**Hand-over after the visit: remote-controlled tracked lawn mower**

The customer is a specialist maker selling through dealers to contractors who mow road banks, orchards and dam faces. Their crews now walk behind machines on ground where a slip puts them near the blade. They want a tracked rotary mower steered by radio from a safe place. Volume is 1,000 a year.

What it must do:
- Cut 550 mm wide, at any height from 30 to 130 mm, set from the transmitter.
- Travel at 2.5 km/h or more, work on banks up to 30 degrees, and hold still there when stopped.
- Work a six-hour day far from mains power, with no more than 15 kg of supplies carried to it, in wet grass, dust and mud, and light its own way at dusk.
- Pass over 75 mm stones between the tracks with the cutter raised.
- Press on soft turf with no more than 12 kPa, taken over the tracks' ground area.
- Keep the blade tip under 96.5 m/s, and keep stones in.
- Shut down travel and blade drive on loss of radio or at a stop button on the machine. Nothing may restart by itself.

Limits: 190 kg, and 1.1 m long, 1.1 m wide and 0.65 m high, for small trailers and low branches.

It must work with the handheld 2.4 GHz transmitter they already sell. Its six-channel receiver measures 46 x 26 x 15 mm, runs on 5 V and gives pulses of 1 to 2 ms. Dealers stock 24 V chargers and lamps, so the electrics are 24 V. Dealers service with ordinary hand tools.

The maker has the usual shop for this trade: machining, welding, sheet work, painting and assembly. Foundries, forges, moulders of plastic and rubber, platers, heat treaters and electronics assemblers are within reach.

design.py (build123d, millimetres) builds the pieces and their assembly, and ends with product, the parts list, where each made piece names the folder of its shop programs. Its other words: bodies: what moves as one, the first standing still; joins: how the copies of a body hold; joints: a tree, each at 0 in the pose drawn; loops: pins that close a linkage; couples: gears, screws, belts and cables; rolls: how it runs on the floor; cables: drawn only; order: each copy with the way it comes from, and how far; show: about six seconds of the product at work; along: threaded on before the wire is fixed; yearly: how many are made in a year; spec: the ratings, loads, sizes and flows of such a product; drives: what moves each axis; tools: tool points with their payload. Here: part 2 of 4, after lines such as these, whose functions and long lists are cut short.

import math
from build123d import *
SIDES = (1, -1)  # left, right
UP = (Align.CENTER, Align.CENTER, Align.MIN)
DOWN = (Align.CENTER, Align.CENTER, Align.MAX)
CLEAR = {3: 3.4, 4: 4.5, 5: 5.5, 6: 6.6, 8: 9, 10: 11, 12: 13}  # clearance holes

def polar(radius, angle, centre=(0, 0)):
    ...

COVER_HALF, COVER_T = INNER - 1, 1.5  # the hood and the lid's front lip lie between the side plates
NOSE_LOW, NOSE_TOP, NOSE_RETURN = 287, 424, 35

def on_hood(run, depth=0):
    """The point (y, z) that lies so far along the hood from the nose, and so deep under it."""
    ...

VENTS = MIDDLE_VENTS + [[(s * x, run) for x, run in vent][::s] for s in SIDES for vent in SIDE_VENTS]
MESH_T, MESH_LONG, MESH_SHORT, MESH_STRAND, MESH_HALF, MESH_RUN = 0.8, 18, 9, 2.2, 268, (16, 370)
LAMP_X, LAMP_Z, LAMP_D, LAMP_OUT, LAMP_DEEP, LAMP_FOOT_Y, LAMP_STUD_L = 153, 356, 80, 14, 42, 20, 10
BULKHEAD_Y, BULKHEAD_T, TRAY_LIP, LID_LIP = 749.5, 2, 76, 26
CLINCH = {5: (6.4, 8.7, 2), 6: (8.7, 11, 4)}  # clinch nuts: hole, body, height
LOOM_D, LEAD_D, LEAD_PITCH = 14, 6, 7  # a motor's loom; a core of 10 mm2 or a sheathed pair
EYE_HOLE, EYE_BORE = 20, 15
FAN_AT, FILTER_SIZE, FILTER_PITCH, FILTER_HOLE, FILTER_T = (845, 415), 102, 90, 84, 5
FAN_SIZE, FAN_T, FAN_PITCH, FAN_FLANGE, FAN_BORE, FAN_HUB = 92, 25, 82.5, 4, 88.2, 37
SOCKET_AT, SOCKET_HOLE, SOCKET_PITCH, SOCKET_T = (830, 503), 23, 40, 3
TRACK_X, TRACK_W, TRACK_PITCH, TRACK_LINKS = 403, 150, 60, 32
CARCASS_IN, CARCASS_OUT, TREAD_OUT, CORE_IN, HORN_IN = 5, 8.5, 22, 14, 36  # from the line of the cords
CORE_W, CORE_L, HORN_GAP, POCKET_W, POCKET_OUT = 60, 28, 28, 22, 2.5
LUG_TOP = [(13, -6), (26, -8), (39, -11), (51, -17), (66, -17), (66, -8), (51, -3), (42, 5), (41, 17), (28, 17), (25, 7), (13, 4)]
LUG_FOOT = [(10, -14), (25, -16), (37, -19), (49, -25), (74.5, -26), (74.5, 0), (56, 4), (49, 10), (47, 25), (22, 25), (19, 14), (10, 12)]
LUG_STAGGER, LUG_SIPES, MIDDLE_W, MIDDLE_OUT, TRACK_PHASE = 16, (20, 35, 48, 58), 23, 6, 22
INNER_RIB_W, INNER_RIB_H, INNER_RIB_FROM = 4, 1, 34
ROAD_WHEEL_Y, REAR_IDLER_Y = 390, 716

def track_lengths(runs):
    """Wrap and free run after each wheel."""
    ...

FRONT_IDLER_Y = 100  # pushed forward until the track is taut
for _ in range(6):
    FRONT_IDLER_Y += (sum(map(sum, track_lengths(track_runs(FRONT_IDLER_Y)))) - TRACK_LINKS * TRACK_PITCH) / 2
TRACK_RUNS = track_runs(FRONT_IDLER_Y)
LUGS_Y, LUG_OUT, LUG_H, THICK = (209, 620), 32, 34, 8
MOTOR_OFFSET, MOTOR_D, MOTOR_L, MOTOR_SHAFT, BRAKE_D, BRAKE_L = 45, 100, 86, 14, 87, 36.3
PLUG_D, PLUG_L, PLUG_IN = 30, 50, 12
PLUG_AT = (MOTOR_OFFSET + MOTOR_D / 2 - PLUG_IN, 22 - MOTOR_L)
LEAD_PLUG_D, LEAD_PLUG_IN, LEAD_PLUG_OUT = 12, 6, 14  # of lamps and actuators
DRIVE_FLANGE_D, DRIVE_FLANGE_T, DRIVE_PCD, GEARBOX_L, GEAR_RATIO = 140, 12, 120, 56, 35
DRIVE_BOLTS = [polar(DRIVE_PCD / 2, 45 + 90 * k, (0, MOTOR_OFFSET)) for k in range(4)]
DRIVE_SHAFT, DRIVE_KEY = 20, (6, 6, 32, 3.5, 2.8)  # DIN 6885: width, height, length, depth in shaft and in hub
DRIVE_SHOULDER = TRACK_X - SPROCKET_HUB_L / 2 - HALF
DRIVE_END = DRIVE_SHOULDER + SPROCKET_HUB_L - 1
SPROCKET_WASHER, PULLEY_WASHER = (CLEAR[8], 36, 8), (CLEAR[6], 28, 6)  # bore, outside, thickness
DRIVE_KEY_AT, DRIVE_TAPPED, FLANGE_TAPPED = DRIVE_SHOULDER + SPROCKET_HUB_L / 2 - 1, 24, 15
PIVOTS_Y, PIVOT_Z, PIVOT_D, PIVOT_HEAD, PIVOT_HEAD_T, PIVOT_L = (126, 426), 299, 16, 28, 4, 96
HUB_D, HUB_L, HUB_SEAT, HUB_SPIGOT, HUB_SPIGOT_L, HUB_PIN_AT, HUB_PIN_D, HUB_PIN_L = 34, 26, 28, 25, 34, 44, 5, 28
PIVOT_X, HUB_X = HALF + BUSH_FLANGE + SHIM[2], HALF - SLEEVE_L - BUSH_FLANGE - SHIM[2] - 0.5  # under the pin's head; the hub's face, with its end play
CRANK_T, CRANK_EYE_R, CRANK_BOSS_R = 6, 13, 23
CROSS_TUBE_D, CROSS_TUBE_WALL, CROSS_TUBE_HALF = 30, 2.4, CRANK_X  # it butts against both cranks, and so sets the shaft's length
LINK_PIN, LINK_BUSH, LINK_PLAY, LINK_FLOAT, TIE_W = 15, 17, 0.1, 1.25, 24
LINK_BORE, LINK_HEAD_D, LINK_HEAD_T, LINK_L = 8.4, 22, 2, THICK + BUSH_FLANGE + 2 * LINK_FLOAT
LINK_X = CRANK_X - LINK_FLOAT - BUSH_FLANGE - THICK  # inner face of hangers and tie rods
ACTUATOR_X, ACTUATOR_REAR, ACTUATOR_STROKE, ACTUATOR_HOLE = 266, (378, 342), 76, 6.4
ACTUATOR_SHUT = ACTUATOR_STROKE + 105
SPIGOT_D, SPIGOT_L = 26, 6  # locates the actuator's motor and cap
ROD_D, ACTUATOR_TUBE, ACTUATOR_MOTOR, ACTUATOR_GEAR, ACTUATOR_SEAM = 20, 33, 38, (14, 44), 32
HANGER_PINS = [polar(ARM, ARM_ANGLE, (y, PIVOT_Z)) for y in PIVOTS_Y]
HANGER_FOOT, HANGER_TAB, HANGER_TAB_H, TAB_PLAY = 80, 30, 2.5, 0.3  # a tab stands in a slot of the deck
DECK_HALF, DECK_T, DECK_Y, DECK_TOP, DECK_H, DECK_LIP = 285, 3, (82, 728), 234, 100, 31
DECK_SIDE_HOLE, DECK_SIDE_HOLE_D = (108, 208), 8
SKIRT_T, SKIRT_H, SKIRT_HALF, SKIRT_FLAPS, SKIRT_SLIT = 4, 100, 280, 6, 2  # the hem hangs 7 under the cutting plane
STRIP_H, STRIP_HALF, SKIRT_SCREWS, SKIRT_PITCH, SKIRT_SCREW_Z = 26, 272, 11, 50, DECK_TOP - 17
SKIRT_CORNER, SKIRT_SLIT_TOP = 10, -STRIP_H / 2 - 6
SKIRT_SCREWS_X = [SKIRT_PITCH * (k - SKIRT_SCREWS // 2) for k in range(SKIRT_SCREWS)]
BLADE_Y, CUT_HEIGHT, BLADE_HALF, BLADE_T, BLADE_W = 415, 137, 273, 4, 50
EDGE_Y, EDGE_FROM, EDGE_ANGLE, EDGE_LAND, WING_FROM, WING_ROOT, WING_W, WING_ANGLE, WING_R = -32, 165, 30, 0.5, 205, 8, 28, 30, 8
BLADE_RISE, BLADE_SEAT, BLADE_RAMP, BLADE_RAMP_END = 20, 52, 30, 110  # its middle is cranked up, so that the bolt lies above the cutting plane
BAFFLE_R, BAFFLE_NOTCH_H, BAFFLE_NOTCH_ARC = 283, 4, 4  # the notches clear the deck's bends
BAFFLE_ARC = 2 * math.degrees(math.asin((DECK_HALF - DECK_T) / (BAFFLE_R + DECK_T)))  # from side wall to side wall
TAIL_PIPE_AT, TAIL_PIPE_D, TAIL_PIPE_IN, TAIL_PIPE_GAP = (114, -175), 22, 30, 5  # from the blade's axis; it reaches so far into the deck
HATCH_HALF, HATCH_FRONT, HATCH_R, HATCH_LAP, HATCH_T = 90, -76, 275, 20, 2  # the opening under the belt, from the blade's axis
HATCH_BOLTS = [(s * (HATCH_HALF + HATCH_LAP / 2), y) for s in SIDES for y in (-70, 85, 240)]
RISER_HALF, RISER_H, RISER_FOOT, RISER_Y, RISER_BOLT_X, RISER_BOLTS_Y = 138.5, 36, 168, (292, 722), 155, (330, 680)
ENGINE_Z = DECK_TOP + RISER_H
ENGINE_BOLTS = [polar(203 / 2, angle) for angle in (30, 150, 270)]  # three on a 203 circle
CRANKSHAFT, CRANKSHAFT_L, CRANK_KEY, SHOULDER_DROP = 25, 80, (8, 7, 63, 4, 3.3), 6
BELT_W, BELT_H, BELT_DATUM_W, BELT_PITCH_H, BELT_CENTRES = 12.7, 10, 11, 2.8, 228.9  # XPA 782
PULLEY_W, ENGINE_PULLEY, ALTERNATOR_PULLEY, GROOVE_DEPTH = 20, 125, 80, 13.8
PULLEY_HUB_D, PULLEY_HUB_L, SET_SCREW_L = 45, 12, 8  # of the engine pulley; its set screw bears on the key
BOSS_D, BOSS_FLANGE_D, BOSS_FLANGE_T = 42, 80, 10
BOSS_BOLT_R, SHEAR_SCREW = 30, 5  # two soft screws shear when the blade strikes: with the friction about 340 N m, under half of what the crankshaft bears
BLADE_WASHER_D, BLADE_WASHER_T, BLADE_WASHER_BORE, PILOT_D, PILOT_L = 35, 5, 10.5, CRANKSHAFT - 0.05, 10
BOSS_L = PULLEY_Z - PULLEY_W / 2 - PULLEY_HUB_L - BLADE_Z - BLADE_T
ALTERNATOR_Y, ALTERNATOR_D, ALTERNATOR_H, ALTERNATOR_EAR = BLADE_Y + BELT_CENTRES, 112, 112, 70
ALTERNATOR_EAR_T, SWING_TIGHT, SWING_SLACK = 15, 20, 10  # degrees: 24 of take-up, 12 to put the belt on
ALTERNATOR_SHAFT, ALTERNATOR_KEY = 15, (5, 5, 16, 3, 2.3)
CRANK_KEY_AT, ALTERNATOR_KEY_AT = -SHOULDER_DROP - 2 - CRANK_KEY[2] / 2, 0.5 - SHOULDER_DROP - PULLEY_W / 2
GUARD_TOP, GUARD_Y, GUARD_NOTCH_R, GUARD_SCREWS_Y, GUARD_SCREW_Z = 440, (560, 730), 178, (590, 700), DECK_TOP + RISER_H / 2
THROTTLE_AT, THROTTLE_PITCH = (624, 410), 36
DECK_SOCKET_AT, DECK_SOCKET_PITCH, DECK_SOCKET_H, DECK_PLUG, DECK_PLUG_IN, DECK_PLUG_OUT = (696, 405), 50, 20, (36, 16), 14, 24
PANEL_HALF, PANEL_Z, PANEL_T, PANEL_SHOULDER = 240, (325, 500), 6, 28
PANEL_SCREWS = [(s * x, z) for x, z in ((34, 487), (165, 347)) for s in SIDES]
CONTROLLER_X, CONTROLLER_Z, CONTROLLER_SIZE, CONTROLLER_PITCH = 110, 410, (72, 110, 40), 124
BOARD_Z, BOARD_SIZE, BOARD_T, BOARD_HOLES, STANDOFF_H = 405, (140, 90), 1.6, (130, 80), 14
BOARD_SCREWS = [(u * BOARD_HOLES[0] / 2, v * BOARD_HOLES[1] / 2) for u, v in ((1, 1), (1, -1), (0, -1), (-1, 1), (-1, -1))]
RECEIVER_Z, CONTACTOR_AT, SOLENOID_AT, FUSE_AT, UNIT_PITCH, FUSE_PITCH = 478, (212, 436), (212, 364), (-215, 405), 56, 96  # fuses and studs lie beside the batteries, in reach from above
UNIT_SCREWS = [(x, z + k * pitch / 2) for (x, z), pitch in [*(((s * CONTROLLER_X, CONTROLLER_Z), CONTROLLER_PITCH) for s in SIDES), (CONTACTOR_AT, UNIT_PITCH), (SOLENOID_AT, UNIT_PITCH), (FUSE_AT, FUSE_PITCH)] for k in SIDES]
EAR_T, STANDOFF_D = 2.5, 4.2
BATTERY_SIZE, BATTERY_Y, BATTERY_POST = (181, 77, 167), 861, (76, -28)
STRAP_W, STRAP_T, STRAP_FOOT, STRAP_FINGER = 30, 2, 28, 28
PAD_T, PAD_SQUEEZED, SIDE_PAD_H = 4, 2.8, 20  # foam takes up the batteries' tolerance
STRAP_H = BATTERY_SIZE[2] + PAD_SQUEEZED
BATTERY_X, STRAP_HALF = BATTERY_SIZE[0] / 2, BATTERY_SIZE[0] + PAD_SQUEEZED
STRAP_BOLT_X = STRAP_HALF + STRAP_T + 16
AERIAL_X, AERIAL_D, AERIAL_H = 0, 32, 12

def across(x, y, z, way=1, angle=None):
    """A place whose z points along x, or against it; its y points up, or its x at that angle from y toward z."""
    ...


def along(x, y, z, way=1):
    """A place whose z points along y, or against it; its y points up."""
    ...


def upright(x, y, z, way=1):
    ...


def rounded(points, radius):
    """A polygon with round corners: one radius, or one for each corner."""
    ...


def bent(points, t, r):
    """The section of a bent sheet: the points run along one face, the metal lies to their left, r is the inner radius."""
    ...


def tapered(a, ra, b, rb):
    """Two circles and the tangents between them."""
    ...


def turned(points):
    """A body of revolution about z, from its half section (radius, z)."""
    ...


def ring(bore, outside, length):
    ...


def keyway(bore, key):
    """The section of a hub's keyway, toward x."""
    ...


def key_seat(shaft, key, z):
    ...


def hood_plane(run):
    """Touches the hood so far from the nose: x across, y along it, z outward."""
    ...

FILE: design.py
def make_cross_tube():
    with BuildPart() as tube:
        Cylinder(CROSS_TUBE_D / 2, 2 * CROSS_TUBE_HALF)
        Cylinder(CROSS_TUBE_D / 2 - CROSS_TUBE_WALL, 2 * CROSS_TUBE_HALF, mode=Mode.SUBTRACT)
        with Locations(*[across(0, 0, s * (HUB_X - HUB_PIN_AT)) for s in SIDES]):
            Cylinder(HUB_PIN_D / 2, CROSS_TUBE_D, mode=Mode.SUBTRACT)
    return tube.part


def make_link_sleeve():
    """Bolted to a crank, it is the journal of a hanger or tie rod. Origin: the face that bears on the crank."""
    bore, r, head = LINK_BORE / 2, (LINK_PIN - LINK_PLAY) / 2, LINK_HEAD_D / 2
    return turned([(bore, 0), (r - 0.3, 0), (r, 0.3), (r, LINK_L), (head, LINK_L), (head, LINK_L + LINK_HEAD_T), (bore, LINK_L + LINK_HEAD_T)])


def make_tie_rod():
    length = PIVOTS_Y[1] - PIVOTS_Y[0]
    with BuildPart() as rod:
        with BuildSketch():
            SlotCenterToCenter(length, TIE_W)
            with GridLocations(length, 0, 2, 1):
                Circle(CRANK_EYE_R + 2)
                Circle(LINK_BUSH / 2, mode=Mode.SUBTRACT)
        extrude(amount=THICK)
    return rod.part


def make_hanger():
    """Stands on the deck. Origin: its bush."""
    foot, r = DECK_TOP - HANGER_PINS[0][1], CRANK_EYE_R + 2
    with BuildPart() as hanger:
        with BuildSketch():
            with BuildLine():
                ThreePointArc(polar(r, 14), (0, r), polar(r, 166))
                Polyline(polar(r, 166), (-HANGER_FOOT / 2, foot), (HANGER_FOOT / 2, foot), polar(r, 14))
            make_face()
            with Locations((0, foot)):
                Rectangle(HANGER_TAB, 2 * HANGER_TAB_H)
            Circle(LINK_BUSH / 2, mode=Mode.SUBTRACT)
            with Locations((0, foot + 32)):
                Circle(16, mode=Mode.SUBTRACT)
        extrude(amount=THICK, dir=(0, 0, 1))
    return hanger.part


# ---- Deck, blade and generator
def hatch_outline(half, front, r):
    with BuildSketch() as outline:
        with Locations((0, front)):
            Rectangle(2 * half, r - front + 10, align=(Align.CENTER, Align.MIN))
        Circle(r, mode=Mode.INTERSECT)
        fillet(outline.vertices().filter_by(lambda v: abs(v.X) > half - 1), 10)
    return outline.sketch


def make_deck():
    """Origin: on its top face, over the blade's axis."""
    front, rear, bend = DECK_Y[0] - BLADE_Y, DECK_Y[1] - BLADE_Y, 2 * DECK_T
    with BuildPart() as deck:
        with BuildSketch(Plane.XZ.offset(bend - rear)):
            add(bent([(DECK_HALF, -DECK_H), (DECK_HALF, 0), (-DECK_HALF, 0), (-DECK_HALF, -DECK_H)], DECK_T, DECK_T))
        extrude(amount=rear - front - 2 * bend)
        fillet(deck.edges().filter_by(Axis.X).group_by(Axis.Z)[0], 10)
        with BuildSketch(Plane.YZ):
            add(bent([(rear, -DECK_LIP), (rear, 0), (front, 0), (front, -DECK_LIP)], DECK_T, DECK_T))
        extrude(amount=DECK_HALF - bend, both=True)
        extrude(hatch_outline(HATCH_HALF, HATCH_FRONT, HATCH_R), amount=DECK_T, both=True, mode=Mode.SUBTRACT)
        with Locations(*HATCH_BOLTS):
            Hole(CLINCH[6][0] / 2)
        with Locations(*[(s * RISER_BOLT_X, y - BLADE_Y) for s in SIDES for y in RISER_BOLTS_Y]):
            Hole(CLEAR[8] / 2)
        with Locations(TAIL_PIPE_AT):
            Hole(TAIL_PIPE_D / 2 + TAIL_PIPE_GAP)
        with Locations(*[(s * (LINK_X + THICK / 2), y - BLADE_Y) for s in SIDES for y, z in HANGER_PINS]):
            Box(THICK + TAB_PLAY, HANGER_TAB + TAB_PLAY, 2 * DECK_T, mode=Mode.SUBTRACT)
        with Locations(across(0, DECK_SIDE_HOLE[0] - BLADE_Y, DECK_SIDE_HOLE[1] - DECK_TOP)):
            Cylinder(DECK_SIDE_HOLE_D / 2, 2 * DECK_HALF, mode=Mode.SUBTRACT)
        with Locations(*[along(x, y, SKIRT_SCREW_Z - DECK_TOP) for x in SKIRT_SCREWS_X for y in (front, rear)]):
            Cylinder(CLEAR[6] / 2, 4 * DECK_T, mode=Mode.SUBTRACT)
    return deck.part


def make_belt_hatch():
    """Under the deck; with blade, boss and hatch off, the belt is changed. Origin: on its top face, on the blade's axis"""
    with BuildPart() as hatch:
        extrude(hatch_outline(HATCH_HALF + HATCH_LAP, HATCH_FRONT - HATCH_LAP / 2, BAFFLE_R - 3), amount=HATCH_T, dir=(0, 0, -1))
        Hole(BOSS_D / 2 + 3)
        with Locations(*HATCH_BOLTS):
            Hole(CLEAR[6] / 2)
    return hatch.part


def make_baffle():
    """A rolled wall that shuts the deck behind the blade, from side to side and down past the cutting plane."""
    with BuildPart() as baffle:
        with BuildSketch(Plane.XZ):
            with Locations((BAFFLE_R, 0)):
                Rectangle(DECK_T, DECK_H - DECK_T, align=(Align.MIN, Align.MAX))
        revolve(axis=Axis.Z, revolution_arc=BAFFLE_ARC)
        with BuildSketch(*[Plane.XZ.rotated((0, 0, angle)) for angle in (0, BAFFLE_ARC - BAFFLE_NOTCH_ARC)]):
            with Locations((BAFFLE_R + DECK_T / 2, 0)):
                Rectangle(2 * DECK_T, 2 * BAFFLE_NOTCH_H)
        revolve(axis=Axis.Z, revolution_arc=BAFFLE_NOTCH_ARC, mode=Mode.SUBTRACT)
    return baffle.part


def make_skirt():
    """Origin: its middle screw."""
    top = STRIP_H / 2
    with BuildPart() as skirt:
        with BuildSketch() as outline:
            with Locations((0, top)):
                Rectangle(2 * SKIRT_HALF, SKIRT_H, align=(Align.CENTER, Align.MAX))
            with Locations((0, SKIRT_SLIT_TOP - SKIRT_H / 2)):
                with GridLocations(2 * SKIRT_HALF / SKIRT_FLAPS, 0, SKIRT_FLAPS - 1, 1):
                    SlotOverall(SKIRT_H, SKIRT_SLIT, rotation=90, mode=Mode.SUBTRACT)
            fillet(outline.vertices().group_by(Axis.Y)[0], SKIRT_CORNER)
            with Locations(*[(x, 0) for x in SKIRT_SCREWS_X]):
                Circle(CLEAR[6] / 2, mode=Mode.SUBTRACT)
        extrude(amount=SKIRT_T)
    return skirt.part


def make_skirt_strip():
    with BuildPart() as strip:
        with BuildSketch():
            RectangleRounded(2 * STRIP_HALF, STRIP_H, 4)
            with Locations(*[(x, 0) for x in SKIRT_SCREWS_X]):
                Circle(CLEAR[6] / 2, mode=Mode.SUBTRACT)
        extrude(amount=DECK_T)
    return strip.part


def make_riser():
    """Carries engine and alternator, and shuts in the belt. Origin: on its top face, on the crankshaft."""
    front, rear, bend = RISER_Y[0] - BLADE_Y, RISER_Y[1] - BLADE_Y, 2 * DECK_T
    hat = [(RISER_FOOT, DECK_T - RISER_H), (RISER_HALF, DECK_T - RISER_H), (RISER_HALF, 0)]
    with BuildPart() as riser:
        with BuildSketch(Plane.XZ.offset(bend - rear)):
            add(bent(hat + [(-x, z) for x, z in hat[::-1]], DECK_T, DECK_T))
        extrude(amount=rear - front - 2 * bend)
        with BuildSketch(Plane.YZ):
            add(bent([(rear, 2 - RISER_H), (rear, 0), (front, 0), (front, 2 - RISER_H)], DECK_T, DECK_T))
        extrude(amount=RISER_HALF - bend, both=True)
        with BuildSketch():
            Circle(32)
            with Locations(*ENGINE_BOLTS, *[(s * RISER_BOLT_X, y - BLADE_Y) for s in SIDES for y in RISER_BOLTS_Y]):
                Circle(CLEAR[8] / 2)
            with Locations((ALTERNATOR_EAR, BELT_CENTRES)):
                Rectangle(CLEAR[8], CLEAR[8])
            for r, w in ((ALTERNATOR_EAR, 30), (2 * ALTERNATOR_EAR, CLEAR[8])):  # the alternator swings to tighten the belt; its bolts' square necks let its nuts be worked from above
                with BuildLine(mode=Mode.PRIVATE) as swing:
                    CenterArc((ALTERNATOR_EAR, BELT_CENTRES), r, 180 - SWING_TIGHT, SWING_TIGHT + SWING_SLACK)
                SlotArc(swing.edge(), w)
        extrude(amount=-RISER_H, mode=Mode.SUBTRACT)
        with Locations(*[across(0, y - BLADE_Y, GUARD_SCREW_Z - ENGINE_Z) for y in GUARD_SCREWS_Y]):
            Cylinder(CLINCH[6][0] / 2, 2 * RISER_FOOT, mode=Mode.SUBTRACT)
    return riser.part


def make_alternator_cover():
    """Origin: on its top face, over the crankshaft."""
    half, bend, low = RISER_HALF + COVER_T, 2 * COVER_T, GUARD_SCREW_Z - 10 - GUARD_TOP
    front, rear = GUARD_Y[0] - BLADE_Y, GUARD_Y[1] - BLADE_Y
    with BuildPart() as cover:
        with BuildSketch(Plane.XZ.offset(bend - rear)):
            add(bent([(half, low), (half, 0), (-half, 0), (-half, low)], COVER_T, COVER_T))
        extrude(amount=rear - front - bend)
        with BuildSketch(Plane.YZ):
            add(bent([(rear, ENGINE_Z + 8 - GUARD_TOP), (rear, 0), (front, 0)], COVER_T, COVER_T))
        extrude(amount=half - bend, both=True)
        Cylinder(GUARD_NOTCH_R, 4 * COVER_T, mode=Mode.SUBTRACT)
        with Locations(*[across(0, y - BLADE_Y, GUARD_SCREW_Z - GUARD_TOP) for y in GUARD_SCREWS_Y]):
            Cylinder(CLEAR[6] / 2, 3 * half, mode=Mode.SUBTRACT)
        for at, pitch, d in ((DECK_SOCKET_AT, DECK_SOCKET_PITCH, CLEAR[4]), (THROTTLE_AT, THROTTLE_PITCH, CLEAR[5])):
            with Locations(*[across(-half, at[0] + k * pitch / 2 - BLADE_Y, at[1] - GUARD_TOP) for k in SIDES]):
                Cylinder(d / 2, 4 * COVER_T, mode=Mode.SUBTRACT)
        with BuildSketch(Plane.YZ.offset(-half)):
            with Locations((DECK_SOCKET_AT[0] - BLADE_Y, DECK_SOCKET_AT[1] - GUARD_TOP)):
                RectangleRounded(DECK_PLUG[0] + 1, DECK_PLUG[1] + 1, 3)
        extrude(amount=COVER_T, mode=Mode.SUBTRACT)
    return cover.part


def groove(datum):
    """Width at the rim, depth and angle of an SPA groove, ISO 4183."""
    angle = 34 if datum <= 118 else 38
    return BELT_DATUM_W + 2 * BELT_PITCH_H * math.tan(math.radians(angle / 2)), GROOVE_DEPTH, angle


def pulley(datum, bore, key, hub_l=0):
    width, depth, angle = groove(datum)
    rim, side, hub, end = datum / 2 + BELT_PITCH_H, PULLEY_W / 2, PULLEY_HUB_D / 2, -PULLEY_W / 2 - hub_l
    half = [(rim - 0.5, side), (rim, side - 0.5), (rim, width / 2), (rim - depth, width / 2 - depth * math.tan(math.radians(angle / 2)))]
    under = [(hub, -side), (hub, end + 0.5), (hub - 0.5, end)] if hub_l else []
    with BuildPart() as wheel:
        add(turned([(bore / 2, side - 0.5), (bore / 2 + 0.5, side), *half, *((r, -z) for r, z in half[::-1]), *under, (bore / 2 + 0.5, end), (bore / 2, end + 0.5)]))
        extrude(keyway(bore, key), amount=PULLEY_W + hub_l, both=True, mode=Mode.SUBTRACT)
    return wheel.part


def make_engine_pulley():
    with BuildPart() as wheel:
        add(pulley(ENGINE_PULLEY, CRANKSHAFT, CRANK_KEY, PULLEY_HUB_L))
        with Locations(across(0, 0, -(PULLEY_W + PULLEY_HUB_L) / 2)):
            Cylinder(6 / 2, PULLEY_HUB_D, align=UP, mode=Mode.SUBTRACT)
    return wheel.part


def make_alternator_pulley():
    return pulley(ALTERNATOR_PULLEY, ALTERNATOR_SHAFT, ALTERNATOR_KEY)


def make_pulley_washer():
    return ring(*PULLEY_WASHER)


def make_blade_boss():
    """Origin: the face that the blade lies on."""
    bore, r, flange = CRANKSHAFT / 2, BOSS_D / 2, BOSS_FLANGE_D / 2
    with BuildPart() as boss:
        with BuildSketch(Plane.XZ):
            add(rounded([(bore, 0), (flange, 0), (flange, BOSS_FLANGE_T - 1), (flange - 1, BOSS_FLANGE_T), (r, BOSS_FLANGE_T), (r, BOSS_L - 1), (r - 1, BOSS_L), (bore + 0.5, BOSS_L), (bore, BOSS_L - 0.5)], [0, 0, 0, 0, 3, 0, 0, 0, 0]))
        revolve(axis=Axis.Z)
        extrude(keyway(CRANKSHAFT, CRANK_KEY), amount=BOSS_L, mode=Mode.SUBTRACT)
        with PolarLocations(BOSS_BOLT_R, 2):
            Hole(SHEAR_SCREW / 2)
    return boss.part


def blade_washer_section():
    rim, pilot = BLADE_WASHER_D / 2, PILOT_D / 2
    return [(pilot - 1, PILOT_L), (pilot, PILOT_L - 1), (pilot, 0), (rim, 0), (rim, 1 - BLADE_WASHER_T), (rim - 1, -BLADE_WASHER_T)]


def make_blade_washer():
    """Its pilot centres the blade in the boss. Origin: the face that bears on the blade."""
    return turned([(BLADE_WASHER_BORE / 2, PILOT_L), *blade_washer_section(), (BLADE_WASHER_BORE / 2, -BLADE_WASHER_T)])


def blade_blank():
    """The blade as cut and formed, before its edges are ground."""
    back, root = BLADE_W / 2, WING_ROOT - WING_R * math.tan(math.radians(WING_ANGLE / 2)) - 3
    end = [(BLADE_RAMP_END, -back), (EDGE_FROM - 15, -back), (EDGE_FROM, EDGE_Y), (BLADE_HALF, EDGE_Y), (BLADE_HALF, root), (WING_FROM - 16, root), (WING_FROM - 45, back), (BLADE_RAMP_END, back)]
    ramp = [(BLADE_SEAT, BLADE_RISE), (BLADE_SEAT + BLADE_RISE / math.tan(math.radians(BLADE_RAMP)), 0), (BLADE_RAMP_END, 0)]
    with BuildPart() as blank:
        with BuildSketch(Plane.XZ):
            add(bent([(-x, z) for x, z in ramp[::-1]] + ramp, BLADE_T, WING_R))
        extrude(amount=back, both=True)
        with BuildSketch():
            with PolarLocations(0, 2):
                add(rounded(end, [0, 10, 10, 0, 0, 12, 12, 0]))
        extrude(amount=BLADE_T)
        with BuildSketch(*[Plane(polar(WING_FROM, a), (*polar(1, a + 90), 0), (*polar(1, a), 0)) for a in (0, 180)]):
            add(bent([(root, 0), (WING_ROOT + 1, 0), polar(WING_W, WING_ANGLE, (WING_ROOT + 1, 0))], BLADE_T, WING_R))
        extrude(amount=BLADE_HALF - WING_FROM)
        Hole((CRANKSHAFT + 0.2) / 2)
        with PolarLocations(BOSS_BOLT_R, 2):
            Hole(CLEAR[SHEAR_SCREW] / 2)
    return blank.part


def make_blade():
    run = BLADE_T / math.tan(math.radians(EDGE_ANGLE))
    with BuildPart() as blade:
        add(blade_blank())
        with BuildSketch(*[Plane((0, 0, 0), (*polar(1, a + 90), 0), (*polar(1, a), 0)) for a in (0, 180)]):
            Polygon((EDGE_Y, EDGE_LAND), (EDGE_Y + run, EDGE_LAND + BLADE_T), (EDGE_Y, EDGE_LAND + BLADE_T), align=None)
        extrude(amount=BLADE_HALF, mode=Mode.SUBTRACT)
    return blade.part


# ---- Rear box
def make_control_panel():
    """Seen from the rear; x runs against the product's x, y is its z."""
    with BuildPart() as panel:
        with BuildSketch():
            half = [(PANEL_HALF, PANEL_Z[0]), (PANEL_HALF, PANEL_Z[1] - PANEL_SHOULDER), (PANEL_HALF - PANEL_SHOULDER, PANEL_Z[1])]
            add(rounded(half + [(-x, z) for x, z in half[::-1]], 6))
            for d, places in panel_holes():
                with Locations(*places):
                    Circle(d / 2, mode=Mode.SUBTRACT)
        extrude(amount=PANEL_T)
    return panel.part


def panel_holes():
    return [(d, [(-x, z) for x, z in places]) for d, places in ((5, PANEL_SCREWS), (4, UNIT_SCREWS), (STANDOFF_D, [(x, BOARD_Z + z) for x, z in BOARD_SCREWS]))]


def make_battery_strap():
    hat = [(-STRAP_HALF - STRAP_T - STRAP_FOOT, 0), (-STRAP_HALF, 0), (-STRAP_HALF, STRAP_H)]
    with BuildPart() as strap:
        with BuildSketch(Plane.XZ):
            add(bent(hat + [(-x, z) for x, z in hat[::-1]], STRAP_T, STRAP_T))
        extrude(amount=STRAP_W / 2, both=True)
        reach, top = BATTERY_SIZE[1] / 2 + PAD_SQUEEZED, STRAP_H
        with BuildSketch(*[Plane.YZ.offset(s * BATTERY_X) for s in SIDES]):  # fingers over each battery's front and back
            add(bent([(-reach, top - STRAP_FINGER), (-reach, top), (reach, top), (reach, top - STRAP_FINGER)], STRAP_T, STRAP_T))
        extrude(amount=STRAP_W / 2, both=True)
        with GridLocations(2 * STRAP_BOLT_X, 0, 2, 1):
            Hole(CLEAR[6] / 2)
    return strap.part


def make_relay_board():
    with BuildPart() as board:
        with BuildSketch():
            Rectangle(*BOARD_SIZE)
            with Locations(*BOARD_SCREWS):
                Circle(3.2 / 2, mode=Mode.SUBTRACT)
        extrude(amount=BOARD_T)
    return board.part


# ---- Bought units
def track_place(run):
    """On the cords' line, so far from where the track meets the front idler: x across, y along the track, z outward."""
    run %= TRACK_LINKS * TRACK_PITCH
    for (centre, r, meet, leave), (wrap, free) in zip(TRACK_RUNS, track_lengths(TRACK_RUNS)):
        if run <= wrap + free:
            angle = meet - math.degrees(min(run, wrap) / r)
            at = polar(max(run - wrap, 0), angle - 90, polar(r, angle, centre))
            return Plane((0, *at), (1, 0, 0), (0, *polar(1, angle))).location
        run -= wrap + free


def track_band(inside, outside):
    with BuildSketch() as band:
        for out, mode in ((outside, Mode.ADD), (inside, Mode.SUBTRACT)):
            with BuildLine():
                for (centre, r, meet, leave), after in zip(TRACK_RUNS, TRACK_RUNS[1:] + TRACK_RUNS[:1]):
                    ThreePointArc(*(polar(r + out, angle, centre) for angle in (meet, (meet + leave) / 2, leave)))
                    Line(polar(r + out, leave, centre), polar(after[1] + out, leave, after[0]))
            make_face(mode=mode)
    return Plane.YZ * band.sketch

def make_track():
    """Rubber over steel cores and cords. The sprocket pushes on the cores, the wheels roll on them between the horns."""
    with BuildPart() as lug:
        loft([Pos(0, 0, 3) * rounded(LUG_FOOT, 0), Pos(0, 0, TREAD_OUT) * rounded(LUG_TOP, 0)], ruled=True)
        with Locations(*[(x, 0, TREAD_OUT) for x in LUG_SIPES]):
            Box(1.2, TRACK_PITCH, 2, mode=Mode.SUBTRACT)
    with BuildPart() as link:
        with BuildSketch(Plane.YZ):
            add(rounded([(-CORE_L / 2, -CORE_IN), (CORE_L / 2, -CORE_IN), (CORE_L / 2, 4), (-CORE_L / 2, 4)], [4, 4, 0, 0]))
        extrude(amount=CORE_W / 2, both=True)
        with BuildSketch(Plane.XY.offset(3 - CORE_IN)):
            with GridLocations(HORN_GAP + 14, 0, 2, 1):
                Rectangle(14, CORE_L - 6)
        extrude(amount=HORN_IN - CORE_IN + 3, dir=(0, 0, -1), taper=9)
        with Locations(*[Pos(0, 0, 3) * Rot(0, 0, angle) for angle in (-35, 35)]):  # a cross on the middle strip
            Box(1.5, 28, MIDDLE_OUT - 2, align=UP)
    with BuildPart() as rib:
        with Locations((INNER_RIB_FROM, 0, -CARCASS_IN)):
            Box(TRACK_W / 2 - INNER_RIB_FROM - 2, INNER_RIB_W, 2 * INNER_RIB_H, align=(Align.MIN, Align.CENTER, Align.CENTER))
    runs = [TRACK_PHASE + k * TRACK_PITCH for k in range(TRACK_LINKS)]
    with BuildPart() as track:
        extrude(track_band(-CARCASS_IN, CARCASS_OUT), amount=TRACK_W / 2, both=True)
        extrude(track_band(-CARCASS_IN - 1, POCKET_OUT), amount=POCKET_W / 2, both=True, mode=Mode.SUBTRACT)
        extrude(track_band(MIDDLE_OUT, CARCASS_OUT + 1), amount=MIDDLE_W / 2, both=True, mode=Mode.SUBTRACT)
        add([track_place(run) * link.part for run in runs] + [track_place(run + s * LUG_STAGGER) * Rot(0, 0, 90 - 90 * s) * lug.part for run in runs for s in SIDES])
        add([track_place(run + step) * Rot(0, 0, 90 - 90 * s) * rib.part for run in runs for step in (0, TRACK_PITCH / 2) for s in SIDES])  # ribs across the inner face
        with Locations((0, FRONT_IDLER_Y, 0), (0, REAR_IDLER_Y, 0)):  # the floor flattens the lugs under the idlers
            Box(2 * TRACK_W, 2 * TRACK_PITCH, 5, align=DOWN, mode=Mode.SUBTRACT)
    return track.part


def make_vent_mesh():
    def shows(x, run, vent):
        return all((b[0] - a[0]) * (run - a[1]) - (b[1] - a[1]) * (x - a[0]) > -3 * math.dist(a, b) for a, b in zip(vent, vent[1:] + vent[:1]))

    spots = [((i + j % 2 / 2) * MESH_LONG, j * MESH_SHORT / 2) for j in range(int(2 * MESH_RUN[1] / MESH_SHORT)) for i in range(-20, 20)]
    opening = 1 - MESH_STRAND * math.hypot(MESH_LONG, MESH_SHORT) / (MESH_LONG * MESH_SHORT)
    with BuildPart() as diamond:
        with BuildSketch():
            Polygon(*[(u * opening * MESH_LONG / 2, v * opening * MESH_SHORT / 2) for u, v in ((1, 0), (0, 1), (-1, 0), (0, -1))], align=None)
        extrude(amount=-2 * COVER_T)
    with BuildPart() as mesh:
        with BuildSketch(Plane.YZ):
            with BuildLine():
                for depth in (COVER_T, COVER_T + MESH_T):
                    ThreePointArc(*(on_hood(run, depth) for run in (MESH_RUN[0], sum(MESH_RUN) / 2, MESH_RUN[1])))
                for run in MESH_RUN:
                    Line(on_hood(run, COVER_T), on_hood(run, COVER_T + MESH_T))
            make_face()
        extrude(amount=MESH_HALF, both=True)
        with Locations(*[hood_plane(run).location * Pos(x, 0) for x, run in spots if any(shows(x, run, vent) for vent in VENTS)]):
            add(diamond.part, mode=Mode.SUBTRACT)
    return mesh.part


# Gear motor. Origin: on the output shaft, at the side plate's outer face; z outward, y up. Its first, planetary stage is left out
def make_drive_motor():
    with BuildPart() as motor:
        with Locations((0, MOTOR_OFFSET)):
            add(turned([(MOTOR_SHAFT / 2 + 0.1, 0), (MOTOR_D / 2, 0), (MOTOR_D / 2, 3 - MOTOR_L), (MOTOR_D / 2 - 3, -MOTOR_L), (MOTOR_SHAFT / 2 + 0.1, -MOTOR_L), (MOTOR_SHAFT / 2 + 0.1, 10 - MOTOR_L), (26, 10 - MOTOR_L), (26, -10), (MOTOR_SHAFT / 2 + 0.1, -10)]))
        with Locations(along(0, *PLUG_AT)):
            add(make_motor_plug(), mode=Mode.SUBTRACT)  # the socket for its loom
    return motor.part


def make_motor_plug():
    with BuildPart() as plug:
        add(turned([(0, 0), (PLUG_D / 2, 0), (PLUG_D / 2, PLUG_IN + 1), (PLUG_D / 2 + 2, PLUG_IN + 1), (PLUG_D / 2 + 2, PLUG_L - 16), (LOOM_D / 2 + 3, PLUG_L), (0, PLUG_L)]))
        with Locations((PLUG_D / 2, 0)):
            Box(3, 3, PLUG_IN + 1, align=UP)  # key
    return plug.part


def make_lead_plug():
    """Origin: the socket's mouth."""
    r = LEAD_PLUG_D / 2
    with BuildPart() as plug:
        add(turned([(0, -LEAD_PLUG_IN), (r - 1, -LEAD_PLUG_IN), (r - 1, 0), (r, 0), (r, 8), (r - 2, LEAD_PLUG_OUT), (0, LEAD_PLUG_OUT)]))
        with Locations((r - 1, 0)):
            Box(2, 2, LEAD_PLUG_IN, align=DOWN)  # key
    return plug.part


def make_hood_socket():
    """Sits in a grommet; the lamp's lead parts here when the hood comes off. Origin: its mouth"""
    with BuildPart() as socket:
        Cylinder(EYE_BORE / 2, 2 * LEAD_PLUG_OUT, align=DOWN)
        chamfer(socket.edges().group_by(Axis.Z)[0], 1)
        add(make_lead_plug(), mode=Mode.SUBTRACT)
    return socket.part


# The power unit's leads part here. Origin: on the alternator's cover; z outward
def make_deck_plug():
    with BuildPart() as plug:
        with BuildSketch(Plane.XY.offset(DECK_SOCKET_H)):
            RectangleRounded(*DECK_PLUG, 3)
            with Locations((DECK_PLUG[0] / 4, DECK_PLUG[1] / 2)):
                Rectangle(4, 4)  # key
        extrude(amount=-DECK_PLUG_IN)
        chamfer(plug.edges().group_by(Axis.Z)[0], 0.5)
        with BuildSketch(Plane.XY.offset(DECK_SOCKET_H)):
            RectangleRounded(DECK_PLUG[0] + 6, DECK_PLUG[1] + 6, 5)
        extrude(amount=DECK_PLUG_OUT, taper=5)
    return plug.part


def make_deck_socket():
    with BuildPart() as socket:
        with BuildSketch():
            RectangleRounded(DECK_SOCKET_PITCH + 10, DECK_PLUG[1] + 10, 5)
        extrude(amount=DECK_SOCKET_H)
        with BuildSketch():
            RectangleRounded(*DECK_PLUG, 3)
        extrude(amount=-8)
        add(make_deck_plug(), mode=Mode.SUBTRACT)
        with GridLocations(DECK_SOCKET_PITCH, 0, 2, 1):
            Cylinder(4 / 2, 10, align=UP, mode=Mode.SUBTRACT)
    return socket.part


def make_drive_rotor():
    r, tail = MOTOR_SHAFT / 2, 6 - MOTOR_L - BRAKE_L
    return turned([(0, tail), (r, tail), (r, 12 - MOTOR_L), (25, 12 - MOTOR_L), (25, -12), (r, -12), (r, 24), (8.7, 24), (8.7, 44), (0, 44)])


def make_drive_brake():
    with BuildPart() as brake:
        with Locations((0, MOTOR_OFFSET, -MOTOR_L)):
            Cylinder(BRAKE_D / 2, BRAKE_L, align=DOWN)
            chamfer(brake.edges().group_by(Axis.Z)[0], 2)
            Cylinder(MOTOR_SHAFT / 2 + 0.1, BRAKE_L - 4, align=DOWN, mode=Mode.SUBTRACT)
            with Locations((0, 0, -6)):
                add(turned([(BRAKE_D / 2 - 6, 0), (BRAKE_D, 0), (BRAKE_D, -1), (BRAKE_D / 2 - 6, -1)]), mode=Mode.SUBTRACT)  # air gap
    return brake.part


def make_drive_gearbox():
    with BuildPart() as box:
        with Locations((0, MOTOR_OFFSET)):
            Cylinder(DRIVE_FLANGE_D / 2, DRIVE_FLANGE_T, align=UP)
        chamfer(box.edges().group_by(Axis.Z)[-1], 2)
        extrude(tapered((0, 0), 48, (0, MOTOR_OFFSET), 35), amount=GEARBOX_L, dir=(0, 0, 1))
        fillet(box.edges().group_by(Axis.Z)[-1], 6)
        Cylinder(31, DRIVE_SHOULDER - 2, align=UP)
        chamfer(box.edges().group_by(Axis.Z)[-1], 2)
        extrude(Pos(0, 0, 20) * tapered((0, 0), 41, (0, MOTOR_OFFSET), 28), amount=28, dir=(0, 0, 1), mode=Mode.SUBTRACT)
        with Locations((0, 0, 5)):
            Cylinder(52 / 2, DRIVE_SHOULDER, align=UP, mode=Mode.SUBTRACT)
        with Locations((0, MOTOR_OFFSET)):
            Cylinder(MOTOR_SHAFT / 2 + 0.1, 22, align=UP, mode=Mode.SUBTRACT)
        with Locations(*DRIVE_BOLTS):
            Cylinder(8 / 2, FLANGE_TAPPED, align=UP, mode=Mode.SUBTRACT)
    return box.part


def make_drive_shaft():
    r = DRIVE_SHAFT / 2
    with BuildPart() as shaft:
        add(turned([(0, 6), (12.45, 6), (12.45, 25), (36, 25), (36, 43), (12.45, 43), (12.45, DRIVE_SHOULDER), (r, DRIVE_SHOULDER), (r, DRIVE_END - 0.6), (r - 0.6, DRIVE_END), (4, DRIVE_END), (4, DRIVE_END - DRIVE_TAPPED), (0, DRIVE_END - DRIVE_TAPPED)]))
        add(key_seat(DRIVE_SHAFT, DRIVE_KEY, DRIVE_KEY_AT), mode=Mode.SUBTRACT)
    return shaft.part


def make_drive_bearing():
    return turned([(12.5, 0), (26, 0), (26, 15), (22, 15), (22, 14.5), (16.5, 14.5), (16.5, 15), (12.5, 15)])  # 6205


def make_drive_seal():
    return turned([(12.2, 1), (14, 0), (16, 4), (23, 4), (23, 0), (26.1, 0), (26.1, 7), (13, 7), (13, 3)])  # 25 x 52 x 7


# Actuator. Origin: its rear pin, along z; x points to the rod's eye, the motor lies at -y.
ACTUATOR_SOCKET = across(ACTUATOR_GEAR[0], -ACTUATOR_MOTOR, 0, -1)


def make_actuator_housing():
    nose = ACTUATOR_SHUT - 18
    with BuildPart() as housing:
        with BuildSketch(Plane.YZ.offset(ACTUATOR_GEAR[0])):
            with Locations((-ACTUATOR_MOTOR / 2, 0)):
                SlotCenterToCenter(ACTUATOR_MOTOR, ACTUATOR_MOTOR + 1)
        extrude(amount=ACTUATOR_GEAR[1] - ACTUATOR_GEAR[0])
        fillet(housing.edges().group_by(Axis.X)[0] + housing.edges().group_by(Axis.X)[-1], 2.5)
        with BuildSketch(Plane.YZ.offset(ACTUATOR_SEAM)):  # the seam between the gear case and its lid
            with Locations((-ACTUATOR_MOTOR / 2, 0)):
                SlotCenterToCenter(ACTUATOR_MOTOR, ACTUATOR_MOTOR + 2)
                SlotCenterToCenter(ACTUATOR_MOTOR, ACTUATOR_MOTOR - 1, mode=Mode.SUBTRACT)
        extrude(amount=1.5, mode=Mode.SUBTRACT)
        with BuildSketch(Plane.YZ.offset(ACTUATOR_GEAR[1] - 1)):
            RectangleRounded(ACTUATOR_TUBE, ACTUATOR_TUBE, 11)
        extrude(amount=nose - 12 - ACTUATOR_GEAR[1] + 1)
        with BuildSketch():
            SlotCenterPoint((ACTUATOR_GEAR[0] / 2, 0), (0, 0), ROD_D)
            Circle(ACTUATOR_HOLE / 2, mode=Mode.SUBTRACT)
        extrude(amount=ROD_D / 2, both=True)
        with Locations(across(ACTUATOR_GEAR[1] - 2, 0, 0)):
            Cylinder(ROD_D / 2 + 0.1, nose, align=UP, mode=Mode.SUBTRACT)
        with Locations(across(ACTUATOR_GEAR[1], -ACTUATOR_MOTOR, 0), across(nose - 12, 0, 0)):
            Cylinder(SPIGOT_D / 2, SPIGOT_L, align=DOWN, mode=Mode.SUBTRACT)
        with Locations(ACTUATOR_SOCKET):
            add(make_lead_plug(), mode=Mode.SUBTRACT)
    return housing.part


def make_actuator_cap():
    with BuildPart() as cap:
        with BuildSketch(Plane.YZ.offset(ACTUATOR_SHUT - 30)):
            RectangleRounded(ACTUATOR_TUBE + 2, ACTUATOR_TUBE + 2, 12)
        extrude(amount=10)
        with Locations(across(ACTUATOR_SHUT - 30, 0, 0)):
            Cylinder(SPIGOT_D / 2, SPIGOT_L, align=DOWN)
            Cylinder(ROD_D / 2 + 0.1, 30, mode=Mode.SUBTRACT)
    return cap.part


def make_actuator_motor():
    with BuildPart() as motor:
        with Locations(across(ACTUATOR_GEAR[1], -ACTUATOR_MOTOR, 0)):
            add(turned([(0, -SPIGOT_L), (SPIGOT_D / 2, -SPIGOT_L), (SPIGOT_D / 2, 0), (18.5, 0), (18.5, 69), (17.7, 69), (17.7, 70), (18.5, 70), (18.5, 76), (16, 79), (7, 79), (6, 84), (0, 84)]))
    return motor.part


def make_actuator_rod():
    """Origin: its eye."""
    with BuildPart() as rod:
        with Locations(across(ROD_D / 2, 0, 0)):
            Cylinder(ROD_D / 2, ACTUATOR_SHUT + ROD_D / 2 - ACTUATOR_GEAR[1], align=DOWN)
        chamfer(rod.edges().group_by(Axis.X)[-1], 2)
        Cylinder(ACTUATOR_HOLE / 2, 2 * ROD_D, mode=Mode.SUBTRACT)
    return rod.part


# Engine. Origin: on the crankshaft, at the mounting face; the cylinder points to -y
def make_engine_block():
    with BuildPart() as block:
        add(turned([(0, -5), (30, -5), (30, 0), (72, 0), (84, 20), (84, 48), (0, 48)]))
        for foot in ENGINE_BOLTS:
            extrude(tapered((0, 0), 40, foot, 13), amount=24, dir=(0, 0, 1))
        with BuildSketch(Plane.XY.offset(48)):
            RectangleRounded(176, 172, 50)
        extrude(amount=87)
        with Locations((0, -145, 88)):
            Box(78, 130, 66)
        with BuildSketch(*[Plane.XZ.offset(98 + 11 * k) for k in range(9)]):  # cooling fins
            with Locations((0, 88)):
                RectangleRounded(122, 90, 16)
        extrude(amount=3)
        with BuildSketch(Plane.XZ.offset(196)):  # head and valve cover
            with Locations((0, 88)):
                RectangleRounded(104, 86, 14)
        extrude(amount=40, taper=8)
        with Locations((-104, 0, 36)):
            Cylinder(30, 84, align=UP)  # starter motor
        with BuildSketch(Plane.XY.offset(134)):  # shoe of the flywheel brake, held off; its spring and magnet are left out
            with BuildLine(mode=Mode.PRIVATE) as shoe:
                CenterArc((0, 0), 84.5, 160, 40)
            SlotArc(shoe.edge(), 3)
        extrude(amount=36)
        with Locations((0, -172, 88)):
            Box(156, 30, 30)  # inlet and exhaust ports
        Hole(30.2 / 2)
        with Locations(*ENGINE_BOLTS):
            Cylinder(8 / 2, 21, align=UP, mode=Mode.SUBTRACT)
    return block.part


def make_engine_shroud():
    with BuildPart() as shroud:
        loft([Pos(0, 0, z) * tapered((0, 0), r, (0, y), nose) for z, r, y, nose in ((135, 112, -165, 66), (172, 112, -160, 62), (205, 100, -112, 48))], ruled=True)
        add(turned([(0, 205), (92, 205), (90, 232), (74, 246), (0, 248)]))
        add(turned([(0, 130), (88, 130), (87, 230), (72, 243), (0, 245)]), mode=Mode.SUBTRACT)
        with BuildSketch(Plane.XY.offset(226)):  # air slots of the recoil starter
            with PolarLocations(64, 18):
                Rectangle(42, 8)
        extrude(amount=30, mode=Mode.SUBTRACT)
        with Locations(Pos(*polar(86, 135), 233) * Rot(0, 0, 135) * Rot(0, 70, 0)):  # starter handle
            Cylinder(8, 44, align=UP)
            with Locations(along(0, 0, 48)):
                Cylinder(10, 72)
    return shroud.part


def make_fuel_tank():
    with BuildPart() as tank:
        with BuildSketch(Plane.XY.offset(124)):
            with BuildLine(mode=Mode.PRIVATE) as middle:
                CenterArc((0, 0), 142, -5, 165)
            SlotArc(middle.edge(), 58)
        extrude(amount=88)
        fillet(tank.edges().group_by(Axis.Z)[-1], 14)
        with Locations((0, 101, 124)):
            Box(60, 30, 10, align=UP)  # bracket
    return tank.part


def make_fuel_cap():
    with BuildPart() as cap:
        Cylinder(28, 22, align=UP)
        fillet(cap.edges().group_by(Axis.Z)[-1], 4)
        with PolarLocations(31, 8):
            Cylinder(6, 50, mode=Mode.SUBTRACT)
    return cap.part


def make_air_cleaner():
    with BuildPart() as cleaner:
        with Locations((-114, -150, 86)):
            Box(72, 130, 96)
        fillet(cleaner.edges(), 12)
    return cleaner.part


def make_silencer():
    with BuildPart() as silencer:
        with Locations((114, -155, 84)):
            Box(72, 120, 92)
            fillet(silencer.edges(), 14)
            with Locations((36, 0, 0)):
                with GridLocations(0, 14, 1, 6):
                    Box(6, 6, 52, mode=Mode.SUBTRACT)  # slots of the heat shield
        with Locations((*TAIL_PIPE_AT, -RISER_H - TAIL_PIPE_IN)):  # the tail pipe ends under the deck, where the blade's wind thins and cools the gas
            Cylinder(TAIL_PIPE_D / 2, RISER_H + TAIL_PIPE_IN + 40, align=UP)
            Cylinder(TAIL_PIPE_D / 2 - 1.5, RISER_H + TAIL_PIPE_IN + 40, align=UP, mode=Mode.SUBTRACT)
            with Locations(Pos(TAIL_PIPE_D / 2, 0) * Rot(0, 45, 0)):
                Box(4 * TAIL_PIPE_D, 2 * TAIL_PIPE_D, TAIL_PIPE_D, align=DOWN, mode=Mode.SUBTRACT)  # its mouth slants away from the wind
    return silencer.part


def make_crankshaft():
    r = CRANKSHAFT / 2
    with BuildPart() as shaft:
        add(turned([(0, 30 - CRANKSHAFT_L), (5, 30 - CRANKSHAFT_L), (5, -CRANKSHAFT_L), (r - 1, -CRANKSHAFT_L), (r, 1 - CRANKSHAFT_L), (r, -SHOULDER_DROP), (15, -SHOULDER_DROP), (15, 140), (82, 140), (82, 175), (0, 175)]))
        add(key_seat(CRANKSHAFT, CRANK_KEY, CRANK_KEY_AT), mode=Mode.SUBTRACT)
    return shaft.part


def make_throttle_lever():
    """Origin: between its two screws; z points away from the cover, y up."""
    with BuildPart() as lever:
        with BuildSketch():
            add(rounded([(-30, -22), (30, -22), (30, 44), (-30, 44)], [4, 4, 26, 26]))
        extrude(amount=26)
        with Locations((0, 72, 13)):
            Box(16, 64, 6)
        with Locations((0, 108, 13)):
            Cylinder(10, 54)
        fillet(lever.edges().group_by(Axis.Z)[0] + lever.edges().group_by(Axis.Z)[-1], 3)
        with GridLocations(THROTTLE_PITCH, 0, 2, 1):
            Cylinder(5 / 2, 12, align=UP, mode=Mode.SUBTRACT)
    return lever.part


def make_alternator():
    r = ALTERNATOR_D / 2
    with BuildPart() as case:
        add(turned([(10.1, 0), (r - 6, 0), (r, 8), (r, 42), (r - 2, 42), (r - 2, 68), (r, 68), (r, ALTERNATOR_H - 12), (r - 10, ALTERNATOR_H), (0, ALTERNATOR_H), (0, ALTERNATOR_H - 12), (38, ALTERNATOR_H - 12), (38, 12), (10.1, 12)]))
        with Locations((0, 0, 25), (0, 0, 84)):
            with PolarLocations(r, 12, 15):
                Box(12, 9, 18, mode=Mode.SUBTRACT)  # air slots
        with BuildSketch():
            with GridLocations(2 * ALTERNATOR_EAR - 20, 0, 2, 1):
                SlotCenterToCenter(20, 22)
            with GridLocations(2 * ALTERNATOR_EAR, 0, 2, 1):
                Circle(8.4 / 2, mode=Mode.SUBTRACT)
        extrude(amount=ALTERNATOR_EAR_T)
        with Locations((-20, 25, ALTERNATOR_H)):
            Cylinder(7, 14, align=UP)  # output stud, under its boot
    return case.part


def make_alternator_rotor():
    r, end = ALTERNATOR_SHAFT / 2, 1 - SHOULDER_DROP - PULLEY_W
    with BuildPart() as rotor:
        add(turned([(0, end + 14), (3, end + 14), (3, end), (r - 0.5, end), (r, end + 0.5), (r, -SHOULDER_DROP), (10, -SHOULDER_DROP), (10, 14), (37, 14), (37, ALTERNATOR_H - 14), (0, ALTERNATOR_H - 14)]))
        add(key_seat(ALTERNATOR_SHAFT, ALTERNATOR_KEY, ALTERNATOR_KEY_AT), mode=Mode.SUBTRACT)
    return rotor.part


def make_belt():
    low = BELT_DATUM_W / 2 - (BELT_H - BELT_PITCH_H) * math.tan(math.radians(groove(ENGINE_PULLEY)[2] / 2))
    line = tapered((0, 0), ENGINE_PULLEY / 2, (0, BELT_CENTRES), ALTERNATOR_PULLEY / 2).wire()
    with BuildPart() as belt:
        with BuildSketch(Plane((0, -ENGINE_PULLEY / 2, 0), (0, -1, 0), (-1, 0, 0))):
            add(rounded([(BELT_PITCH_H, -BELT_W / 2), (BELT_PITCH_H, BELT_W / 2), (BELT_PITCH_H - BELT_H, low), (BELT_PITCH_H - BELT_H, -low)], 0))
        sweep(path=line)
    return belt.part


# Lamp. Origin: in the nose's outer face; z forward, y up.
LAMP_SOCKET = upright(0, 0, -LAMP_DEEP, -1)


def make_lamp_housing():
    r, foot = LAMP_D / 2, NOSE_LOW + COVER_T - LAMP_Z
    with BuildPart() as housing:
        add(turned([(0, -LAMP_DEEP), (r - 16, -LAMP_DEEP), (r - 4, -22), (r, -8), (r, LAMP_OUT), (r - 4, LAMP_OUT), (r - 4, -4), (0, -4)]))
        with Locations(along(0, foot, -LAMP_FOOT_Y)):
            Box(24, 20, -foot - r + 12, align=UP)
            Cylinder(6 / 2, LAMP_STUD_L, align=DOWN)
        with Locations(LAMP_SOCKET):
            add(make_lead_plug(), mode=Mode.SUBTRACT)
    return housing.part


def make_lamp_reflector():
    with BuildPart() as reflector:
        with Locations((0, 0, -4)):
            Cylinder(LAMP_D / 2 - 4, LAMP_OUT + 3, align=UP)
        with Locations((0, 0, LAMP_OUT - 1)):
            with Locations((0, 0), *[polar(23.5, 60 * k) for k in range(6)]):
                Cone(3, 11.4, 12, align=DOWN, mode=Mode.SUBTRACT)
    return reflector.part


def make_lamp_lens():
    r = LAMP_D / 2
    with BuildPart() as lens:
        with BuildSketch(Plane.XZ):
            with BuildLine():
                Polyline((r - 5, LAMP_OUT + 5), (r - 1.5, LAMP_OUT + 4.5), (r - 0.5, LAMP_OUT), (0, LAMP_OUT), (0, LAMP_OUT + 8))
                TangentArc((0, LAMP_OUT + 8), (r - 5, LAMP_OUT + 5), tangent=(1, 0))
            make_face()
        revolve(axis=Axis.Z)
    return lens.part


def make_air_filter():
    with BuildPart() as guard:
        with BuildSketch():
            RectangleRounded(FILTER_SIZE, FILTER_SIZE, 5)
            with GridLocations(FILTER_PITCH, FILTER_PITCH, 2, 2):
                Circle(CLEAR[4] / 2, mode=Mode.SUBTRACT)
            with GridLocations(6, 6, 13, 13):
                Rectangle(4.5, 4.5, mode=Mode.SUBTRACT)
        extrude(amount=FILTER_T)
        with Locations((0, 0, FILTER_T)):
            Box(80, 80, 3, mode=Mode.SUBTRACT)
    return guard.part


def make_charging_socket():
    with BuildPart() as socket:
        with BuildSketch():
            add([tapered((0, 0), 17, (s * SOCKET_PITCH / 2, 0), 7) for s in SIDES])
            with GridLocations(SOCKET_PITCH, 0, 2, 1):
                Circle(CLEAR[4] / 2, mode=Mode.SUBTRACT)
        extrude(amount=SOCKET_T, dir=(0, 0, 1))
        Cylinder(14, 10, align=UP)  # flap
        fillet(socket.edges().group_by(Axis.Z)[-1], 2)
        with Locations((0, 16, 0)):
            Box(14, 8, 9, align=UP)  # its hinge
        Cylinder(SOCKET_HOLE / 2 - 0.3, 24, align=DOWN)
    return socket.part


def make_fan_frame():
    with BuildPart() as frame:
        with BuildSketch(Plane.XY, Plane.XY.offset(FAN_T - FAN_FLANGE)):
            RectangleRounded(FAN_SIZE, FAN_SIZE, 4)
        extrude(amount=FAN_FLANGE)
        Cylinder(FAN_SIZE / 2 - 0.2, FAN_T, align=UP)
        Hole(FAN_BORE / 2)
        Cylinder(FAN_HUB / 2, 3, align=UP)
        with PolarLocations(0, 2, angular_range=180):
            Box(FAN_BORE + 1, 4, 3, align=UP)
        with GridLocations(FAN_PITCH, FAN_PITCH, 2, 2):
            Cylinder(4.5, FAN_T, align=UP)
            Hole(4.3 / 2)
    return frame.part


def make_fan_rotor():
    with BuildPart() as rotor:
        with PolarLocations(29, 7):
            with Locations(Pos(0, 0, 14) * Rot(42, 0, 0)):
                Box(30, 24, 1.2)
        Cylinder(FAN_BORE / 2 - 1.2, 2 * FAN_T, mode=Mode.INTERSECT)
        with Locations((0, 0, 3.2)):
            Cylinder(FAN_HUB / 2, FAN_T - 4, align=UP)
    return rotor.part


# Units in the rear box
def make_battery():
    with BuildPart() as battery:
        Box(*BATTERY_SIZE, align=UP)
        fillet(battery.edges().filter_by(Axis.Z), 4)
        fillet(battery.edges().group_by(Axis.Z)[-1], 2)
        with Locations(*[(s * BATTERY_POST[0], BATTERY_POST[1], BATTERY_SIZE[2]) for s in SIDES]):
            Cylinder(7, 8, align=UP)  # posts, under their rubber boots
    return battery.part


def make_pad(length):
    with BuildPart() as pad:
        Box(STRAP_W, length, PAD_T, align=UP)
    return pad.part


def ears(pitch, width):
    """The foot of a unit on the panel, with two holes along y."""
    with BuildPart() as foot:
        with BuildSketch():
            RectangleRounded(width, pitch + 12, 4)
            with GridLocations(0, pitch, 1, 2):
                Circle(CLEAR[4] / 2, mode=Mode.SUBTRACT)
        extrude(amount=EAR_T)
    return foot.part


def make_motor_controller():
    w, h, deep = CONTROLLER_SIZE
    with BuildPart() as controller:
        add(ears(CONTROLLER_PITCH, w))
        Box(w, h, deep, align=UP)
        with Locations((0, 0, deep)):
            with GridLocations(7, 0, 9, 1):
                Box(4, h, 10, mode=Mode.SUBTRACT)  # between the fins
    return controller.part


def make_contactor():
    with BuildPart() as contactor:
        add(ears(UNIT_PITCH, 22))
        Cylinder(21, 44, align=UP)
        fillet(contactor.edges().group_by(Axis.Z)[-1], 3)
        with GridLocations(22, 0, 2, 1):
            Cylinder(5, 52, align=UP)  # main studs, under their rubber boots
    return contactor.part


def make_starter_solenoid():
    with BuildPart() as solenoid:
        add(ears(UNIT_PITCH, 22))
        Cylinder(17, 30, align=UP)
        with Locations((0, 0, 30)):
            Box(42, 34, 12, align=UP)
        with GridLocations(24, 0, 2, 1):
            Cylinder(4, 52, align=UP)  # main studs, under their rubber boots
    return solenoid.part


def make_fuse_box():
    with BuildPart() as box:
        add(ears(FUSE_PITCH, 30))
        Box(44, FUSE_PITCH - 14, 30, align=UP)
        fillet(box.edges().group_by(Axis.Z)[-1], 4)
    return box.part


def make_receiver():
    with BuildPart() as receiver:
        Box(46, 26, 15, align=UP)
        fillet(receiver.edges().filter_by(Axis.Z), 3)
    return receiver.part


# Panel switches. Origin: in the sheet's outer face; z outward
def make_stop_button():
    with BuildPart() as button:
        add(turned([(0, -13), (11, -13), (11, 0), (14.75, 0), (14.75, 11), (9, 11), (9, 20), (20, 20), (20, 39), (0, 39)]))
        fillet(button.edges().group_by(Axis.Z)[-1], 9)
    return button.part


def make_stop_contacts():
    with BuildPart() as contacts:
        with Locations((0, 0, -13)):
            Box(29.5, 29.5, 6, align=DOWN)
            with GridLocations(10, 0, 2, 1):
                Box(9.7, 38, 34, align=DOWN)
    return contacts.part


def make_ring_nut():
    with BuildPart() as nut:
        Cylinder(29 / 2, 6, align=UP)
        with PolarLocations(29 / 2, 12):
            Cylinder(1.4, 12, mode=Mode.SUBTRACT)
        Hole(22 / 2)
    return nut.part


def make_isolator():
    with BuildPart() as isolator:
        add(turned([(0, -BULKHEAD_T - 34), (22, -BULKHEAD_T - 34), (22, -BULKHEAD_T), (11, -BULKHEAD_T), (11, 14), (4, 14), (4, 2), (7, 2), (7, -2), (0, -2)]))
        with GridLocations(24, 0, 2, 1):
            with Locations((0, 0, -BULKHEAD_T - 34)):
                Cylinder(5, 10, align=DOWN)  # studs
    return isolator.part


def make_isolator_key():
    with BuildPart() as key:
        add(turned([(0, -2), (7, -2), (7, 2), (4, 2), (4, 14), (8, 14), (8, 24), (0, 24)]))
        with Locations((0, 0, 22)):
            Box(7, 20, 14, align=UP)
        fillet(key.edges().filter_by(Axis.X).group_by(Axis.Z)[-1], 4)
    return key.part


def make_lamp_switch():
    with BuildPart() as switch:
        with Locations((0, 0, -COVER_T)):
            Box(29, 17.5, 26, align=DOWN)
            Cylinder(12 / 2, 12, align=UP)
        with Locations(Pos(-1, 0, 7) * Rot(0, 10, 0)):
            Cone(2, 2.7, 20, align=UP)
    return switch.part


def make_aerial():
    with BuildPart() as aerial:
        Cylinder(AERIAL_D / 2, AERIAL_H, align=UP)
        fillet(aerial.edges().group_by(Axis.Z)[-1], 6)
        Cylinder(12 / 2, 10, align=DOWN)
    return aerial.part


def make_grommet(hole, sheet, ways):
    rim = hole / 2 + hole / 10
    with BuildPart() as grommet:
        add(turned([(0, 2), (rim, 2), (rim, 0), (hole / 2, 0), (hole / 2, -sheet), (rim, -sheet), (rim, -sheet - 2), (0, -sheet - 2)]))
        for x, y, d in ways:
            with Locations((x, y)):
                Hole(d / 2)
    return grommet.part


# ---- Standard parts
HEXAGON = {4: (7, 2.8, 3.2), 5: (8, 3.5, 4.7), 6: (10, 4, 5.2), 8: (13, 5.3, 6.8), 10: (16, 6.4, 8.4), 12: (18, 7.5, 10.8)}  # across flats, head, nut
PAN = {3: (5.6, 2.4), 4: (8, 3.1), 5: (9.5, 3.7), 6: (12, 4.6)}


def hexagon(flats, height):
    with BuildPart() as prism:
        with BuildSketch():
            RegularPolygon(flats / 2, 6, major_radius=False)
        extrude(amount=height)
        Cone(flats / 2 + 1.7 * height, flats / 2 - 0.1, height, align=UP, mode=Mode.INTERSECT)
    return prism.part


def shank(d, length):
    return turned([(0, 0), (d / 2, 0), (d / 2, 0.5 - length), (d / 2 - 0.5, -length), (0, -length)])


def make_hex_bolt(d, length):
    with BuildPart() as bolt:
        add([hexagon(*HEXAGON[d][:2]), shank(d, length)])
    return bolt.part


def make_flange_bolt(length):
    with BuildPart() as bolt:
        add([hexagon(13, 8.1), turned([(0, 0), (9, 0), (9, 1.2), (6.4, 2.3), (0, 2.3)]), shank(8, length)])
    return bolt.part


def make_pan_screw(d, length):
    head, height = PAN[d]
    with BuildPart() as screw:
        Cylinder(head / 2, height, align=UP)
        fillet(screw.edges().group_by(Axis.Z)[-1], 0.55 * height)
        with Locations((0, 0, height)):
            with PolarLocations(0, 2, angular_range=180):
                Box(0.9 * d, 0.2 * d, height, mode=Mode.SUBTRACT)
        add(shank(d, length))
    return screw.part


def make_socket_screw(d, length, head, height, socket, dome):
    with BuildPart() as screw:
        Cylinder(head / 2, height, align=UP)
        fillet(screw.edges().group_by(Axis.Z)[-1], dome)
        with BuildSketch(Plane.XY.offset(height)):
            RegularPolygon(socket / 2, 6, major_radius=False)
        extrude(amount=-0.6 * height, mode=Mode.SUBTRACT)
        add(shank(d, length))
    return screw.part


def make_square_neck_bolt(length):
    """ISO 8678, M8."""
    with BuildPart() as bolt:
        with BuildSketch(Plane.XZ):
            with BuildLine():
                Polyline((0, 4.4), (0, 0), (10, 0), (10, 1))
                TangentArc((0, 4.4), (10, 1), tangent=(1, 0))
            make_face()
        revolve(axis=Axis.Z)
        Box(8.2, 8.2, 2.7, align=DOWN)
        add(shank(8, length))
    return bolt.part


def make_set_screw():
    """ISO 4026, M6."""
    with BuildPart() as screw:
        add(shank(6, SET_SCREW_L))
        with BuildSketch():
            RegularPolygon(3 / 2, 6, major_radius=False)
        extrude(amount=-3.5, mode=Mode.SUBTRACT)
    return screw.part
